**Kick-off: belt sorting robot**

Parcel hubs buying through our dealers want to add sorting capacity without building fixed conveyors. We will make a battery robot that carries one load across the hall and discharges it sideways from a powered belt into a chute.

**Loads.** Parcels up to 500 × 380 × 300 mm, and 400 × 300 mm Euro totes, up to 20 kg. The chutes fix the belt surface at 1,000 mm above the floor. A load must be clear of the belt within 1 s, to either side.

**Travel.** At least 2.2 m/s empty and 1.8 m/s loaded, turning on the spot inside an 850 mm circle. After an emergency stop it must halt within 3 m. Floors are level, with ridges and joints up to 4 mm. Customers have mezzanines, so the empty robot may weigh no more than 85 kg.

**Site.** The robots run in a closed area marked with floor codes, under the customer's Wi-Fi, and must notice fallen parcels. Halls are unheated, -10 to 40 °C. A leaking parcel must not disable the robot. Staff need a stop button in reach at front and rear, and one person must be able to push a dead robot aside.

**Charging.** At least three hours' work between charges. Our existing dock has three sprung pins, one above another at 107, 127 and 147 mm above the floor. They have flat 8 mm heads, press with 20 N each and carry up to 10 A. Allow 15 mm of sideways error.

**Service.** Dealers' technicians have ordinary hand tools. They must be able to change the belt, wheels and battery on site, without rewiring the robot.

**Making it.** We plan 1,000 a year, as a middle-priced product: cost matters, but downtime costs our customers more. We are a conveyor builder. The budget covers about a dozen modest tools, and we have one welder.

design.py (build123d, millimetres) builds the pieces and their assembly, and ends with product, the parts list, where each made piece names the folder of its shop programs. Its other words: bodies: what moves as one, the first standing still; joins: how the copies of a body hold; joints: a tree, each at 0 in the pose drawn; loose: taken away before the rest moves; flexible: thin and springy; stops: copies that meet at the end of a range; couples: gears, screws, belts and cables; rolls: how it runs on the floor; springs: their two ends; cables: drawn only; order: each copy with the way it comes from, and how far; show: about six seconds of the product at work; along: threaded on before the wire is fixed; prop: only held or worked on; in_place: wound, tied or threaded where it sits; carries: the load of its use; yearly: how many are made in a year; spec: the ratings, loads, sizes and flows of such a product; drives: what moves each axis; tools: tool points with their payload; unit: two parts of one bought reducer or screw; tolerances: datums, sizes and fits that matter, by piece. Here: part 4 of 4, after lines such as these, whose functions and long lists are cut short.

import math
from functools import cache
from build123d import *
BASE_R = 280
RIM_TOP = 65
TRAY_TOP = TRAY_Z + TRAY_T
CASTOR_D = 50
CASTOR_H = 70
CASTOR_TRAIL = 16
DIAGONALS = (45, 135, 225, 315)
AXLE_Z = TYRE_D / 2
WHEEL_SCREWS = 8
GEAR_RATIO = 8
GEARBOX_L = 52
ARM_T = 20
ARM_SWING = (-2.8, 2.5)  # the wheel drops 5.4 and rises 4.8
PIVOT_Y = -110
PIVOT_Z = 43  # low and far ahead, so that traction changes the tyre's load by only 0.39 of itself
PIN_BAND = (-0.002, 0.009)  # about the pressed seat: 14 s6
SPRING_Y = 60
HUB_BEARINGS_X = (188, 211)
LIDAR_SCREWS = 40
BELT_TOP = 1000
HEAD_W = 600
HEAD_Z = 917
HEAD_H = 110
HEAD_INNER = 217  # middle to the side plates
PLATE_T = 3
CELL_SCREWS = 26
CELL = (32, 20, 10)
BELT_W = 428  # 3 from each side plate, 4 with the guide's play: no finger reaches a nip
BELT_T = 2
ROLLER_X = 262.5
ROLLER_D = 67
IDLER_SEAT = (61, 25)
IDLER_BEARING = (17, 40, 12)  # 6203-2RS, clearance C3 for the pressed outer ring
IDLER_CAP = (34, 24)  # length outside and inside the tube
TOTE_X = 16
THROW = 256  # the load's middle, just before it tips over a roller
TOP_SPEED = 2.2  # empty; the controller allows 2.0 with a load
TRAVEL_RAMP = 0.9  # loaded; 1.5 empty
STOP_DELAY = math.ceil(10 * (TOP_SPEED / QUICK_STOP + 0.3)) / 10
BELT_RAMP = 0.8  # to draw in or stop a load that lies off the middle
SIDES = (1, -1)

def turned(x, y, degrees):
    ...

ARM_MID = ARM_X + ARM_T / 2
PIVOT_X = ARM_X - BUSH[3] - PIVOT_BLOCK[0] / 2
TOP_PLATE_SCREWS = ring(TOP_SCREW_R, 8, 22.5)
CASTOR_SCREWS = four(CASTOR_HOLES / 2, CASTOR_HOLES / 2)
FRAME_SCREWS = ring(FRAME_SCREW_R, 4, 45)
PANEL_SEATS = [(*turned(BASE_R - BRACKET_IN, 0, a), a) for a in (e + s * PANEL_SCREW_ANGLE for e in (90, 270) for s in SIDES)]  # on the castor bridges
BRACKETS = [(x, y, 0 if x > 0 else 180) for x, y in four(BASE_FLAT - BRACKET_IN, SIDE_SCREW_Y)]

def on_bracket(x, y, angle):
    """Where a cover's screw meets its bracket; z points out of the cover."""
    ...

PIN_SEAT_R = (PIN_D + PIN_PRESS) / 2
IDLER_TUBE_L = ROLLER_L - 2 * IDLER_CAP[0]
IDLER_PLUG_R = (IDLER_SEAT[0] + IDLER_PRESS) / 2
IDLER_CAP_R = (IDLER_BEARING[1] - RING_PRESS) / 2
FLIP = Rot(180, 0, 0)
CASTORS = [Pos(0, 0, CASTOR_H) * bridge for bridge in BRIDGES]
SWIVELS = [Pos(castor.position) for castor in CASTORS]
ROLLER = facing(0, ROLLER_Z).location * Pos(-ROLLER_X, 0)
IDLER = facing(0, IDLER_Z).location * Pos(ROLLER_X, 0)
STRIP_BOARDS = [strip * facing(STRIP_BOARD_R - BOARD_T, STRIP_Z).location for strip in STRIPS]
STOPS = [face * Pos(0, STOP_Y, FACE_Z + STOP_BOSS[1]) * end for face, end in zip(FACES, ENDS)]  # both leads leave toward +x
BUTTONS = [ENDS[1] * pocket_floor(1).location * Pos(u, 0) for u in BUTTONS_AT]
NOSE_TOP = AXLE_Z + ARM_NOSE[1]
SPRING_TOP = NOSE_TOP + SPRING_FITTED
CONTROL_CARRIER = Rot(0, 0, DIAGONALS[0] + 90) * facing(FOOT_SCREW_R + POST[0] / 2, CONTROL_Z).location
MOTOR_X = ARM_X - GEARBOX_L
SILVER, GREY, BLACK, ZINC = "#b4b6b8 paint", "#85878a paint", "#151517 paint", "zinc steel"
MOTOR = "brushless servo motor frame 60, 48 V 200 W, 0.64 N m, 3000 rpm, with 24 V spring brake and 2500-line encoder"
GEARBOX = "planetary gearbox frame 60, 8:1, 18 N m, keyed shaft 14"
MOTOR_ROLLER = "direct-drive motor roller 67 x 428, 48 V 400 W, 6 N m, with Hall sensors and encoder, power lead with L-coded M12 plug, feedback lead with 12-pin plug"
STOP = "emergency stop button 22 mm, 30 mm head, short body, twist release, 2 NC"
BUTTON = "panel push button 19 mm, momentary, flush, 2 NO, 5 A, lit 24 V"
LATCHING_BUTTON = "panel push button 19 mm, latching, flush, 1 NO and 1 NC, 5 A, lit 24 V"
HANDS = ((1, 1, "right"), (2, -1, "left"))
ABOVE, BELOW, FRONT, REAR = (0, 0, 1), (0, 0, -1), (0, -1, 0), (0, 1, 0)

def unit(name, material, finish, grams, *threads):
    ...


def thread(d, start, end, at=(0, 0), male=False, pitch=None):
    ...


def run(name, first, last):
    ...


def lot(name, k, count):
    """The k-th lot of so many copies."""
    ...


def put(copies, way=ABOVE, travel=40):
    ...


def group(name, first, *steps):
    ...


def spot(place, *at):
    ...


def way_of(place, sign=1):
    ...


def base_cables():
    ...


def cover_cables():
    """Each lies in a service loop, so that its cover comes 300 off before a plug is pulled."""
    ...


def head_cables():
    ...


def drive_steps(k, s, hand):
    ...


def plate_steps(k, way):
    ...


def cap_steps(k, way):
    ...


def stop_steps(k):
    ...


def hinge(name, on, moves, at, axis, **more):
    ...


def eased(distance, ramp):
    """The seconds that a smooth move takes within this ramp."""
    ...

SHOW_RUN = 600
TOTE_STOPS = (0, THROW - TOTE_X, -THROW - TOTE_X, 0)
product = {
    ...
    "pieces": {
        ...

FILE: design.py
        "Motor brake": unit(MOTOR, "steel", "dark grey paint", 330),
        "Motor encoder": unit(MOTOR, "PA6", "black plastic", 70),
        "Gearbox case": unit(GEARBOX, "steel", "aluminium", 650, *[thread(5, z, z - 12, at) for z in (0, 12 - GEARBOX_L) for at in FRAME_SCREWS]),
        "Gearbox sun": unit(GEARBOX, "steel", "steel", 55),
        "Gearbox carrier": unit(GEARBOX, "steel", "steel", 235),
        "Motor roller stator": unit(MOTOR_ROLLER, "steel", "steel", 2700),
        "Motor roller tube": unit(MOTOR_ROLLER, "steel", ZINC, 1900),
        "Belt": unit(f"endless conveyor belt {BELT_W} x 1254 x 2, PVC on polyester, with guide strip", "rubber", "#3a3a3c rubber", 1325),
        "Battery": unit("lithium-ion battery pack 50.4 V 12 Ah, 40 A, with BMS protection, thermistor, CAN and handle", "steel", "#24457a paint", 5000),
        "Servo drive": unit("low-voltage servo amplifier 24 to 80 V, 7 A, 20 A peak, 24 V logic, CAN, quick-stop input with monitored ramp (SS1-r), safe torque off, brake output with release feed", "aluminium", "dark grey paint", 320),
        "Roller driver": unit("roller amplifier 36 to 80 V, 10 A, 25 A peak, 24 V 5 W logic, RS485, safe torque off", "aluminium", "dark grey paint", 850),
        "Contactor": unit("DC contactor 80 V 50 A, coil 24 V 3 W with diode, mirror contact", "PA6", "black plastic", 190),
        "Safety relay": unit(f"two-channel safety relay 24 V 2 W with instant and {STOP_DELAY} s off-delayed outputs and feedback loop", "PA6", "dark grey plastic", 160),
        "Brake resistor": unit("aluminium-clad brake resistor 5.6 ohm 100 W, 2 kJ a stop, with thermal switch", "aluminium", "aluminium", 130),
        "Coupler": unit("keyed 8-way through coupler with screw ears", "PA6", "black plastic", 14),
        "Converter": unit("DC converter 36 to 72 V in, 24 V 3 A out, fused", "aluminium", "aluminium", 170),
        "Radio": unit("Wi-Fi client 802.11 a/b/g/n, serial, 5 V 2 W", "aluminium", "black paint", 90),
        "Antenna": unit("stub antenna 2.4 and 5 GHz, M6 stud", "ABS", "black plastic", 12, thread(6, 0, -8, male=True)),
        "Lidar": unit("2D lidar 50 x 50 x 70, 24 V 3.6 W, CAN", "PC", "black plastic", 130, *[thread(3, 0, 7, (s * LIDAR_SCREWS / 2, 0)) for s in SIDES]),
        "Code camera": unit("QR code camera with polarised ring light and lens hood, IP65, 24 V 4 W, RS485", "aluminium", "black paint", 140),
        "Photocell": unit("flat through-beam photocell 24 V 0.3 W, sender or receiver, with two M3 inserts", "ABS", "black plastic", 9, *[thread(3, 0, CELL[2], (s * CELL_SCREWS / 2, 0)) for s in SIDES]),
        "Stop button body": unit(STOP, "PA6", "#e2c21c plastic", 18, thread(22, 0, -11, male=True, pitch=1.5)),
        "Stop button head": unit(STOP, "PA6", "#d0202e plastic", 8),
        "Stop button nut": unit(STOP, "PA6", "grey plastic", 2, thread(22, 0, 5, pitch=1.5)),
        **{f"{name} button {part}": unit(kind, *words) for name, kind in (("Push", BUTTON), ("Release", LATCHING_BUTTON)) for part, words in (
            ("body", ("stainless steel 304", "stainless steel", 21.6, thread(19, 0, -16, male=True, pitch=1))), ("nut", ("brass", "nickel", 4.2, thread(19, 0, 3, pitch=1))))},
        "Release button": unit(LATCHING_BUTTON, "stainless steel 304", "stainless steel", 3.6),
        "Power button": unit(BUTTON, "PC", "#2a20f0 plastic", 1),
        "Tote": {**unit("Euro tote 400 x 300 with lid", "PP", "#66696a plastic", 1700), "prop": True},
    },
    "tolerances": {
        "Pivot pin": {"features": [{"at": [PIN_SEAT_R, 0, ARM_T / 2], "size": list(PIN_BAND)}]},
        "Idler tube": {"features": [{"at": [IDLER_SEAT[0] / 2, 0, z], "size": "H7"} for z in (IDLER_SEAT[1] / 2, IDLER_TUBE_L - IDLER_SEAT[1] / 2)]},
        "Idler cap": {"features": [{"at": [IDLER_PLUG_R, 0, IDLER_CAP[0] + IDLER_CAP[1] / 2], "size": "js6"}, {"at": [IDLER_CAP_R, 0, IDLER_BEARING[2] / 2], "size": "JS6"}]},
    },
    "bodies": {
        "frame": ["Chassis tray-1"],
        **{f"{hand} arm": [*[f"{n}-{k}" for n in ("Swing arm", "Pivot pin", "Pin circlip", "Bearing housing", "Housing circlip", "Gearbox case", "Motor stator", "Motor brake", "Motor encoder", "Hub bearing outer")],
                           f"Hub bearing outer-{k + 2}", *lot("Housing screw", k, 4), *lot("Motor screw", k, 4)] for k, s, hand in HANDS},
        **{f"{hand} wheel": [*[f"{n}-{k}" for n in ("Wheel hub", "Wheel", "Tyre", "Gearbox carrier", "Shaft key", "Bearing spacer", "Hub circlip", "Hub bearing inner")],
                             f"Hub bearing inner-{k + 2}", *lot("Wheel screw", k, WHEEL_SCREWS)] for k, s, hand in HANDS},
        **{f"{hand} rotor": [f"Motor rotor-{k}", f"Gearbox sun-{k}"] for k, s, hand in HANDS},
        **{f"castor {n} {k}": [f"Castor {n}-{k}"] for n in ("fork", "wheel") for k in range(1, 5)},
        "belt roller": ["Motor roller tube-1"],
        "idler": ["Idler tube-1", *run("Idler cap", 1, 2), *run("Idler bearing outer", 1, 2)],
        "front stop": ["Stop button head-1"],
        "rear stop": ["Stop button head-2"],
        "release button": ["Release button-1"],
        "power button": ["Power button-1"],
        "tote": ["Tote-1"],
    },
    "joins": [
        *[[c, "Chassis tray-1", "weld"] for c in run("Chassis rib", 1, 4) + run("Castor bridge", 1, 4)],  # MAG fillets
        *[[c, "Column-1", "weld"] for c in ["Foot plate-1", "Top plate-1", *run("Gusset", 1, 8)]],  # TIG stitches
        *[[c, "Foot plate-1", "weld"] for c in ["Hatch ledge-1", *run("Gusset", 1, 4)]],
        *[[c, "Top plate-1", "weld"] for c in run("Gusset", 5, 8)],
        *[[c, "Deck-1", "snap"] for c in run("Grommet", 1, 4)],
        *[[c, "Hatch ledge-1", "glue"] for c in ["Hatch seal-1", *run("Hatch magnet", 1, 3)]],
        *[["Hatch-1", c, "magnet"] for c in run("Hatch magnet", 1, 3)],
        *[["Lid tape-1", c, "glue"] for c in ("Undertray-1", "Duct lid-1")],
        ["Foam pad-1", "Battery keeper-1", "glue"],
        ["Edge strip-1", "Top plate-1", "glue"],
        *[[c, "Top plate-1", "tie"] for c in run("Cable tie", 1, 2)],
        *[[c, "Chassis tray-1", "press"] for c in run("Pivot dowel", 1, 4)],
        *[[c, f"Guard cap-{k}", "press"] for k in (1, 2) for c in lot("Cap insert", k, 4)],  # knurled and melted in
        *[[c, "Undertray-1", "press"] for c in run("Head nut", 1, 8)],
        *[[c, f"End guard-{k}", "press"] for k in (1, 2) for c in lot("Guard nut", k, 3)],
        *[[f"Drive nut-{k}", "Deck-1" if k <= 4 else "Shelf-1", "press"] for k in range(1, 9)],
        *[[c, "Deck-1", "press"] for name in ("Carrier stud", "Carrier nut", "Camera nut") for c in run(name, 1, 2)],
        *[[c, sheet, "press"] for k, sheet in enumerate(("Power carrier-1", "Control carrier-1", "Shelf-1"), 1) for c in lot("Board standoff", k, 4)],
        *[[f"{a}-{j}", f"{b}-{k}", "press"] for a, b in (("Pivot bush", "Pivot block"), ("Hub bearing inner", "Wheel hub")) for k in (1, 2) for j in (k, k + 2)],
        *[[f"{a}-{k}", f"{b}-{k}", how] for k in (1, 2) for a, b, how in (
            ("Pivot pin", "Swing arm", "press"),
            ("Motor rotor", "Gearbox sun", "press"),  # the gearbox's own clamp hub grips the motor's shaft
            ("Tyre", "Wheel", "overmould"), ("Idler bearing outer", "Idler cap", "press"), ("Droop stop", "Spring post", "press"), ("Bump stop", "Spring post", "press"), ("Light bar", "Guard cap", "glue"))],
        *[[f"{a}-{k}", b, how] for k in (1, 2) for a, b, how in (("Idler cap", "Idler tube-1", "press"), ("Light strip", "Front panel-1", "glue"))],
    ],

    "joints": [
        *[hinge(f"{hand} suspension", "frame", f"{hand} arm", (s * PIVOT_X, PIVOT_Y, PIVOT_Z), (1, 0, 0), range=list(ARM_SWING)) for k, s, hand in HANDS],
        *[hinge(f"{hand} wheel", f"{hand} arm", f"{hand} wheel", (s * HUB_BEARINGS_X[1], 0, AXLE_Z), (1, 0, 0)) for k, s, hand in HANDS],
        *[hinge(f"{hand} rotor", f"{hand} arm", f"{hand} rotor", (s * MOTOR_X, 0, AXLE_Z), (1, 0, 0)) for k, s, hand in HANDS],
        *[hinge(f"castor swivel {k}", "frame", f"castor fork {k}", c.position, ABOVE) for k, c in enumerate(SWIVELS, 1)],
        *[hinge(f"castor wheel {k}", f"castor fork {k}", f"castor wheel {k}", spot(c, 0, CASTOR_TRAIL, CASTOR_D / 2 - CASTOR_H), (1, 0, 0)) for k, c in enumerate(SWIVELS, 1)],
        hinge("belt roller", "frame", "belt roller", ROLLER.position, REAR),
        hinge("idler", "frame", "idler", IDLER.position, REAR),  # its shaft also slides through TAKE_UP, set by the jack screws and clamped by the nuts
        # The stop heads latch when pressed and are twisted free; the release button latches until it is pressed again
        *[{"name": name, "type": "slide", "on": "frame", "moves": name, "at": list(place.position), "axis": way_of(place, -1), "range": [0, travel]}
          for name, place, travel in zip(("front stop", "rear stop", "release button", "power button"), STOPS + BUTTONS, (4, 4, 2.5, 2.5))],
        # The belt carries the tote by friction, and right off either end
        {"name": "tote", "type": "slide", "on": "frame", "moves": "tote", "at": [TOTE_X, 0, BELT_TOP], "axis": [1, 0, 0], "range": [-THROW - TOTE_X, THROW - TOTE_X], "loose": True},
    ],
    "stops": [{"joint": f"{hand} suspension", "at": at, "between": [f"Swing arm-{k}", f"{name}-{k}"]} for k, s, hand in HANDS for at, name in zip(ARM_SWING, ("Droop stop", "Bump stop"))],
    "springs": [{"copy": f"Wheel spring-{k}", "from": [f"{hand} arm", [s * ARM_MID, SPRING_Y, NOSE_TOP]], "to": ["frame", [s * ARM_MID, SPRING_Y, SPRING_TOP]]} for k, s, hand in HANDS],
    "couples": [
        *[{"follows": f"{hand} rotor", "drive": f"{hand} wheel", "ratio": GEAR_RATIO, "between": [f"Gearbox sun-{k}", f"Gearbox carrier-{k}"], "unit": True} for k, s, hand in HANDS],
        {"follows": "idler", "drive": "belt roller", "between": ["Idler tube-1", "Motor roller tube-1"], "belt": "Belt-1"},
    ],
    # Travel: the castors stay down to 1.8 m/s2 empty and 1.6 loaded, or 1.1 with the load at the belt's front or rear edge, above TRAVEL_RAMP and QUICK_STOP; the tyres need a friction of 0.5.
    # Belt: sideways the castors hold 79 N m and more. 20 kg at THROW weigh 50 N m, and BELT_RAMP adds 18.
    # Only a throw from the middle is ramped at 3 m/s2: it asks 66 N m, and less as the load moves out.
    "drives": [
        *[{"joint": f"{hand} wheel", "by": [f"Motor stator-{k}", f"Motor rotor-{k}"], "rated": 4.9, "peak": 14.7, "speed": round(math.degrees(1000 * TOP_SPEED / AXLE_Z), -1), "brake": True}
          for k, s, hand in HANDS],
        {"joint": "belt roller", "by": ["Motor roller stator-1", "Motor roller tube-1"], "rated": 6, "peak": 15, "speed": 3600, "brake": False},  # 2.2 m/s
    ],
    # The robot also steers and turns on the spot, by the difference of its wheels
    "rolls": {"along": list(FRONT), "wheels": [*[[f"{hand} wheel", f"Tyre-{k}"] for k, s, hand in HANDS], *[[f"castor wheel {k}", f"Castor wheel-{k}"] for k in range(1, 5)]]},
    "tools": [{"on": "Belt-1", "at": [0, 0, BELT_TOP], "payload_kg": 20}],
    "carries": [{"on": ["Slider bed-1"], "newtons": 200}],
    # Supply rails
    #   50.4 V, 30 A fuse: battery > power board, in 6 mm2. The three charging contacts (plus, pilot, minus) lead to the battery's BMS, which keeps them dead until it finds the pilot.
    #   50.4 V drive bus: power board > contactor > a 15 A fuse and 2 x 1.5 mm2 for each servo drive and, up the column, for the roller driver.
    #     The belt runs only while the robot stands, so the peaks don't add; the amplifiers limit what they draw to 14 A each for the wheels, 20 A for 1 s for the belt.
    #     A chopper on the power board switches the brake resistor on at 64 V (730 W); the amplifiers bear 80 V.
    #   24 V, 3 A: converter > control board > brakes, the logic of all three amplifiers, safety relay, contactor coil, lidar, camera, lamps.
    #   5 V, 1 A and 3.3 V, 0.3 A: regulators on the control board > radio, CAN, RS485, processor, gyro.
    # Loads
    #   Wheel motors and brakes: their servo drive, orange cable. Encoders: the same drive, green cable. Drives, lidar and BMS: CAN from the control board.
    #   Motor roller: roller driver, orange cable, 3 x 1.5 mm2 on a 16 A plug. Its Hall sensors and encoder: the same driver, green cable. Roller driver and camera: RS485.
    # Stop circuit (yellow cables)
    #   Both stops lie in series on the two channels of the safety relay. Its instant output SAFE takes the belt's torque off, and is wired to both servo drives' quick-stop inputs.
    #   The drives then brake at QUICK_STOP without processor or CAN, and cut torque and close the brakes themselves if a wheel leaves that ramp: 2.4 s and 2.7 m empty, 2.2 s and 2.2 m loaded.
    #   After STOP_DELAY, at rest, its delayed outputs take the wheels' torque off, let the brakes close, and drop the contactor. A welded contactor's mirror contact bars the reset.
    #   The blue button wakes and resets. The bus is then charged through a transistor and a 10 ohm PTC, and the contactor's coil follows at 90 % of the battery's voltage.
    #   No logic runs from the bus, and it gets there with 13 W of idle draw on a low battery.
    # Brake release
    #   The dark button latches 24 V on both drives' release feeds, which open the brakes without their logic. It is dead while the drives have torque, and bars the reset while it is in.
    #   With a flat battery or no 24 V, a pack on the rescue socket under the hatch feeds it.
    "cables": base_cables() + cover_cables() + head_cables(),
    # Machine screws get medium thread locker; those that touch a moulding have a dry nylon patch instead, as the liquid cracks ABS and PC.
    # Service, with the column left standing
    #   Fuses, rescue socket, and the battery's plug on the power board: lift the hatch.
    #   Covers: each comes 300 off on its leads' loops; the lamp plugs are then pulled in the front cover, the rear cover's plugs at battery and control board.
    #   Control board: rear cover off; its screws and plugs face outward. Camera: from below, through the tray's eye.
    #   Power board: plugs pulled through the hatch, front cover off, two screws out; it slides forward on its carrier.
    #   Battery: rear cover, rear rim and keeper off; pull its three plugs, which lie behind the rail, and draw it out by its handle.
    #   Wheels and castors: from outside. Drive unit: covers, rims, wheel hoop, spring post and pivot screws out; it lifts off its dowels and leaves sideways.
    #   Plugs in the head: take off a fascia, undo the cap's four strap screws and lay the cap on the belt; the plugs face the side plate's open windows.
    "order": [
        {"put": ["Chassis tray-1"]}, put(run("Castor bridge", 1, 4) + run("Chassis rib", 1, 4), ABOVE, 60), put(run("Pivot dowel", 1, 4)),
        *[put([f"Castor {n}-{k}" for n in ("plate", "fork", "wheel")], BELOW, 80) for k in range(1, 5)],
        *[{"put": [f"Castor screw-{k}"], "path": [[0, 0, -14], list((c * FLIP).y_axis.direction * 2 * y)]}  # the fork is swivelled aside for each
          for k, (c, (x, y)) in enumerate([(c, p) for c in CASTORS for p in CASTOR_SCREWS], 1)],
        put(run("Spring post", 1, 2)), put(run("Tray screw", 1, 2), BELOW), put(run("Droop stop", 1, 2), ABOVE, 110),
        *[step for hand in HANDS for step in drive_steps(*hand)],
        put(run("Pivot screw", 1, 4), ABOVE, 90),
        *[put(run(name, 1, 2), ABOVE, 90) for name in ("Bump stop", "Wheel spring", "Spring cap", "Spring nut")],
        group("lidar", "Lidar bracket-1", put("Lidar-1"), put(run("Lidar screw", 1, 2), BELOW)),
        put("@lidar", ABOVE, 120), put(["Contactor-1", "Safety relay-1", "Brake resistor-1", "Converter-1", "Radio-1", "Battery cradle-1"], ABOVE, 120),
        put(run("Unit screw", 1, 8) + run("Bridge screw", 1, 4), ABOVE, 120), put(run("Deck standoff", 1, 4), ABOVE, 130),
        group("deck", "Deck-1", put(run("Carrier stud", 1, 2) + run("Carrier nut", 1, 2) + run("Drive nut", 1, 4), BELOW), put(run("Camera nut", 1, 2) + run("Grommet", 1, 4)),
              put("Code camera-1", BELOW), put(run("Camera screw", 1, 2), BELOW, 60), put(run("Antenna", 1, 2)), put(run("Antenna nut", 1, 2), BELOW),
              put(run("Servo drive", 1, 2)), put(run("Drive screw", 1, 4), ABOVE, 60)),
        put("@deck", ABOVE, 120), put(run("Deck screw", 1, 4), ABOVE, 70),
        group("power board", "Power carrier-1", put(run("Board standoff", 1, 4), BELOW), put("Power board-1"), put(run("Board screw", 1, 4))),
        {"put": ["@power board"], "path": [[0, -14, 0], [0, 0, 12], [0, -200, 0]]}, put(run("Carrier screw", 1, 2)),
        put(run("Battery rail", 1, 2), ABOVE, 160), put(run("Holder screw", 1, 4), ABOVE, 160),
        put(run("Column post", 1, 4), ABOVE, 160), put(run("Tray screw", 3, 10), BELOW),
        group("control carrier", "Control carrier-1", put(run("Board standoff", 5, 8), way_of(CONTROL_CARRIER, -1))),
        *[put(copies, way_of(CONTROL_CARRIER), 130) for copies in ("@control carrier", run("Carrier screw", 3, 4), "Control board-1", run("Board screw", 5, 8))],
        *[put(f"Cover bracket-{k}", (*turned(1, 0, b[2]), 0)) for k, b in enumerate(BRACKETS, 1)], put(run("Bracket screw", 1, 4), ABOVE, 160),
        put(run("Wheel hoop", 1, 2), ABOVE, 160), put(run("Bracket screw", 5, 8), ABOVE, 170),
        group("column", "Foot plate-1", put("Hatch ledge-1", BELOW), put("Column-1"), put("Top plate-1"),
              *[put(f"Gusset-{k + 4 * j}", (*turned(1, 0, a * (1 - 2 * j)), 0), 160) for j in (0, 1) for k, a in enumerate(DIAGONALS, 1)],
              put(["Hatch seal-1", "Edge strip-1", *run("Hatch magnet", 1, 3)]), {"put": run("Cable tie", 1, 2), "in_place": "tied"}),  # the column's two cables are drawn in and tied on the tongue
        put("@column"), put(run("Foot screw", 1, 8)),
        put("Battery-1", REAR, 250), group("keeper", "Battery keeper-1", put("Foam pad-1", FRONT)), put("@keeper", REAR, 80), put(run("Holder screw", 5, 6), ABOVE, 170),
        *[{"put": [f"Rim-{k}"], "path": [[0, -6 * s, 0], [0, 0, 170]]} for k, s in enumerate(SIDES, 1)], put(run("Rim screw", 1, 8), ABOVE, 170),
        group("idler", "Idler tube-1", put("Idler cap-1", FRONT), put("Idler cap-2", REAR), put(["Idler bearing inner-1", "Idler bearing outer-1"], FRONT),
              put("Idler shaft-1", REAR, 480), put(["Idler bearing inner-2", "Idler bearing outer-2"], REAR), put("Idler spacer-1", FRONT), put("Idler spacer-2", REAR)),
        group("shelf", "Shelf-1", put(run("Board standoff", 9, 12) + run("Drive nut", 5, 8), BELOW), put(["Roller driver-1", "Head board-1", "Coupler-1"]),
              put(run("Drive screw", 5, 8) + run("Board screw", 9, 12), ABOVE, 60)),
        group("rear plate", "Rear side plate-1", *plate_steps(2, REAR)),
        group("undertray", "Undertray-1", put(run("Head nut", 1, 8)), put(run("Lifting grip", 1, 4), BELOW, 80), put(run("Grip screw", 1, 8)), put("Lid tape-1"), put("Duct lid-1")),
        *[group(f"end guard {k}", f"End guard-{k}", put(lot("Guard nut", k, 3))) for k in (1, 2)],
        group("head", "Side plate-1", *plate_steps(1, FRONT),
              put(run("Cross member", 1, 3), REAR), put(run("Member screw", 1, 6), FRONT), put("@shelf", REAR, 420), put(run("Shelf screw", 1, 6), BELOW),
              put("Slider bed-1", ABOVE, 60), put(run("Bed screw", 1, 3), (1, 0, 0)), put(run("Bed screw", 4, 6), (-1, 0, 0)),
              put(["Motor roller stator-1", "Motor roller tube-1"], REAR, 480), put("Roller anchor-1", FRONT), put(run("Anchor screw", 1, 2), FRONT), put("@idler", REAR, 480),
              put("@undertray", BELOW), put(run("Undertray screw", 1, 6), BELOW), put("Belt-1", REAR, 470),
              put("@rear plate", REAR, 60), put([*run("Member screw", 7, 12), "Roller anchor-2", "Idler nut-2"], REAR), put(run("Anchor screw", 3, 4), REAR), put(run("Anchor set screw", 1, 2), BELOW),
              put("Idler nut-1", FRONT), put(run("Jack screw", 1, 2), (1, 0, 0), 70), put(run("Undertray screw", 7, 12), BELOW),
              put("@end guard 1", (1, 0, 0), 120), put("@end guard 2", (-1, 0, 0), 120), put(run("Guard screw", 1, 6), BELOW)),
        put("@head"), *[{"put": [f"Head screw-{k}"], "path": [[0, 0, -30], [3 * x, 3 * y, 0]]} for k, (x, y) in enumerate(TOP_PLATE_SCREWS, 1)],
        *cap_steps(1, FRONT), *cap_steps(2, REAR),  # the head's leads are plugged in through the open windows before the caps go on
        *[group(f"fascia {k}", f"Fascia-{k}", *stop_steps(k)) for k in (1, 2)],
        put("@fascia 1", FRONT), put(run("Fascia screw", 1, 4), FRONT), put("@fascia 2", REAR), put(run("Fascia screw", 5, 8), REAR),
        group("front panel", "Front panel-1", *[put(c, way_of(STRIP_BOARDS[k - 1], -1)) for k in (1, 2) for c in (f"Light strip-{k}", f"Strip board-{k}", lot("Lamp screw", k, 2))]),
        group("rear panel", "Rear panel-1", put("Contact block-1", REAR), put(run("Charging contact", 1, 3), REAR), put(run("Dock screw", 1, 6) + run("Contact sleeve", 1, 3), FRONT),
              *[put([f"Ring terminal-{k}", f"Terminal sleeve-{k}"], FRONT) for k in (1, 2, 3)], put(run("Terminal screw", 1, 3), FRONT),
              *[step for name, cap in (("Push", "Power button-1"), ("Release", "Release button-1"))
                for step in (put([f"{name} button body-1", cap], way_of(BUTTONS[0]), 70), put(f"{name} button nut-1", way_of(BUTTONS[0], -1)))]),
        group("front cover", "Shell-1", put("@front panel", FRONT, 160), put(run("Panel screw", 1, 4), REAR)),
        group("rear cover", "Shell-2", put("@rear panel", REAR, 160), put(run("Panel screw", 5, 8), FRONT)),
        put("@front cover", FRONT, 300), put("@rear cover", REAR, 300),
        *[put(f"Cover screw-{k}", way_of(on_bracket(*b))) for k, b in enumerate(PANEL_SEATS + BRACKETS, 1)], put(run("Cover screw", 9, 12)),
        put("Hatch-1"), put("Tote-1"),
    ],
    "show": [
        {"light": True, "seconds": 0.4},
        {"move": {"roll": SHOW_RUN}, "seconds": eased(SHOW_RUN, TRAVEL_RAMP)},
        *[{"move": {"belt roller": round(math.degrees(x / (ROLLER_D / 2 + BELT_T / 2))), "tote": x}, "seconds": eased(x - start, BELT_RAMP)} for start, x in zip(TOTE_STOPS, TOTE_STOPS[1:])],
        {"move": {"roll": 0}, "seconds": eased(SHOW_RUN, TRAVEL_RAMP)},
    ],
    "spec": {"size": [HEAD_W, 2 * BASE_R, None], "grams": 75000, "volts": 50.4, "loads": [
        {"on": "Motor roller tube-1", "newtons": 200, "way": list(BELOW), "at": [-ROLLER_X, 0, BELT_TOP - BELT_T]},  # the payload as it leaves
        {"on": "Idler tube-1", "newtons": 200, "way": list(BELOW), "at": [ROLLER_X, 0, BELT_TOP - BELT_T]},
        {"on": "Side plate-1", "newtons": 300, "way": list(BELOW), "at": [ROLLER_X, -HEAD_INNER - PLATE_T / 2, HEAD_Z + HEAD_H]},  # someone leans on the head
        {"on": "Rim-1", "newtons": 250, "way": list(REAR), "at": [0, -BASE_R, (TRAY_TOP + RIM_TOP) / 2]},  # a kick
        {"joint": "right wheel", "newton_metres": 14.7},
    ]},
}
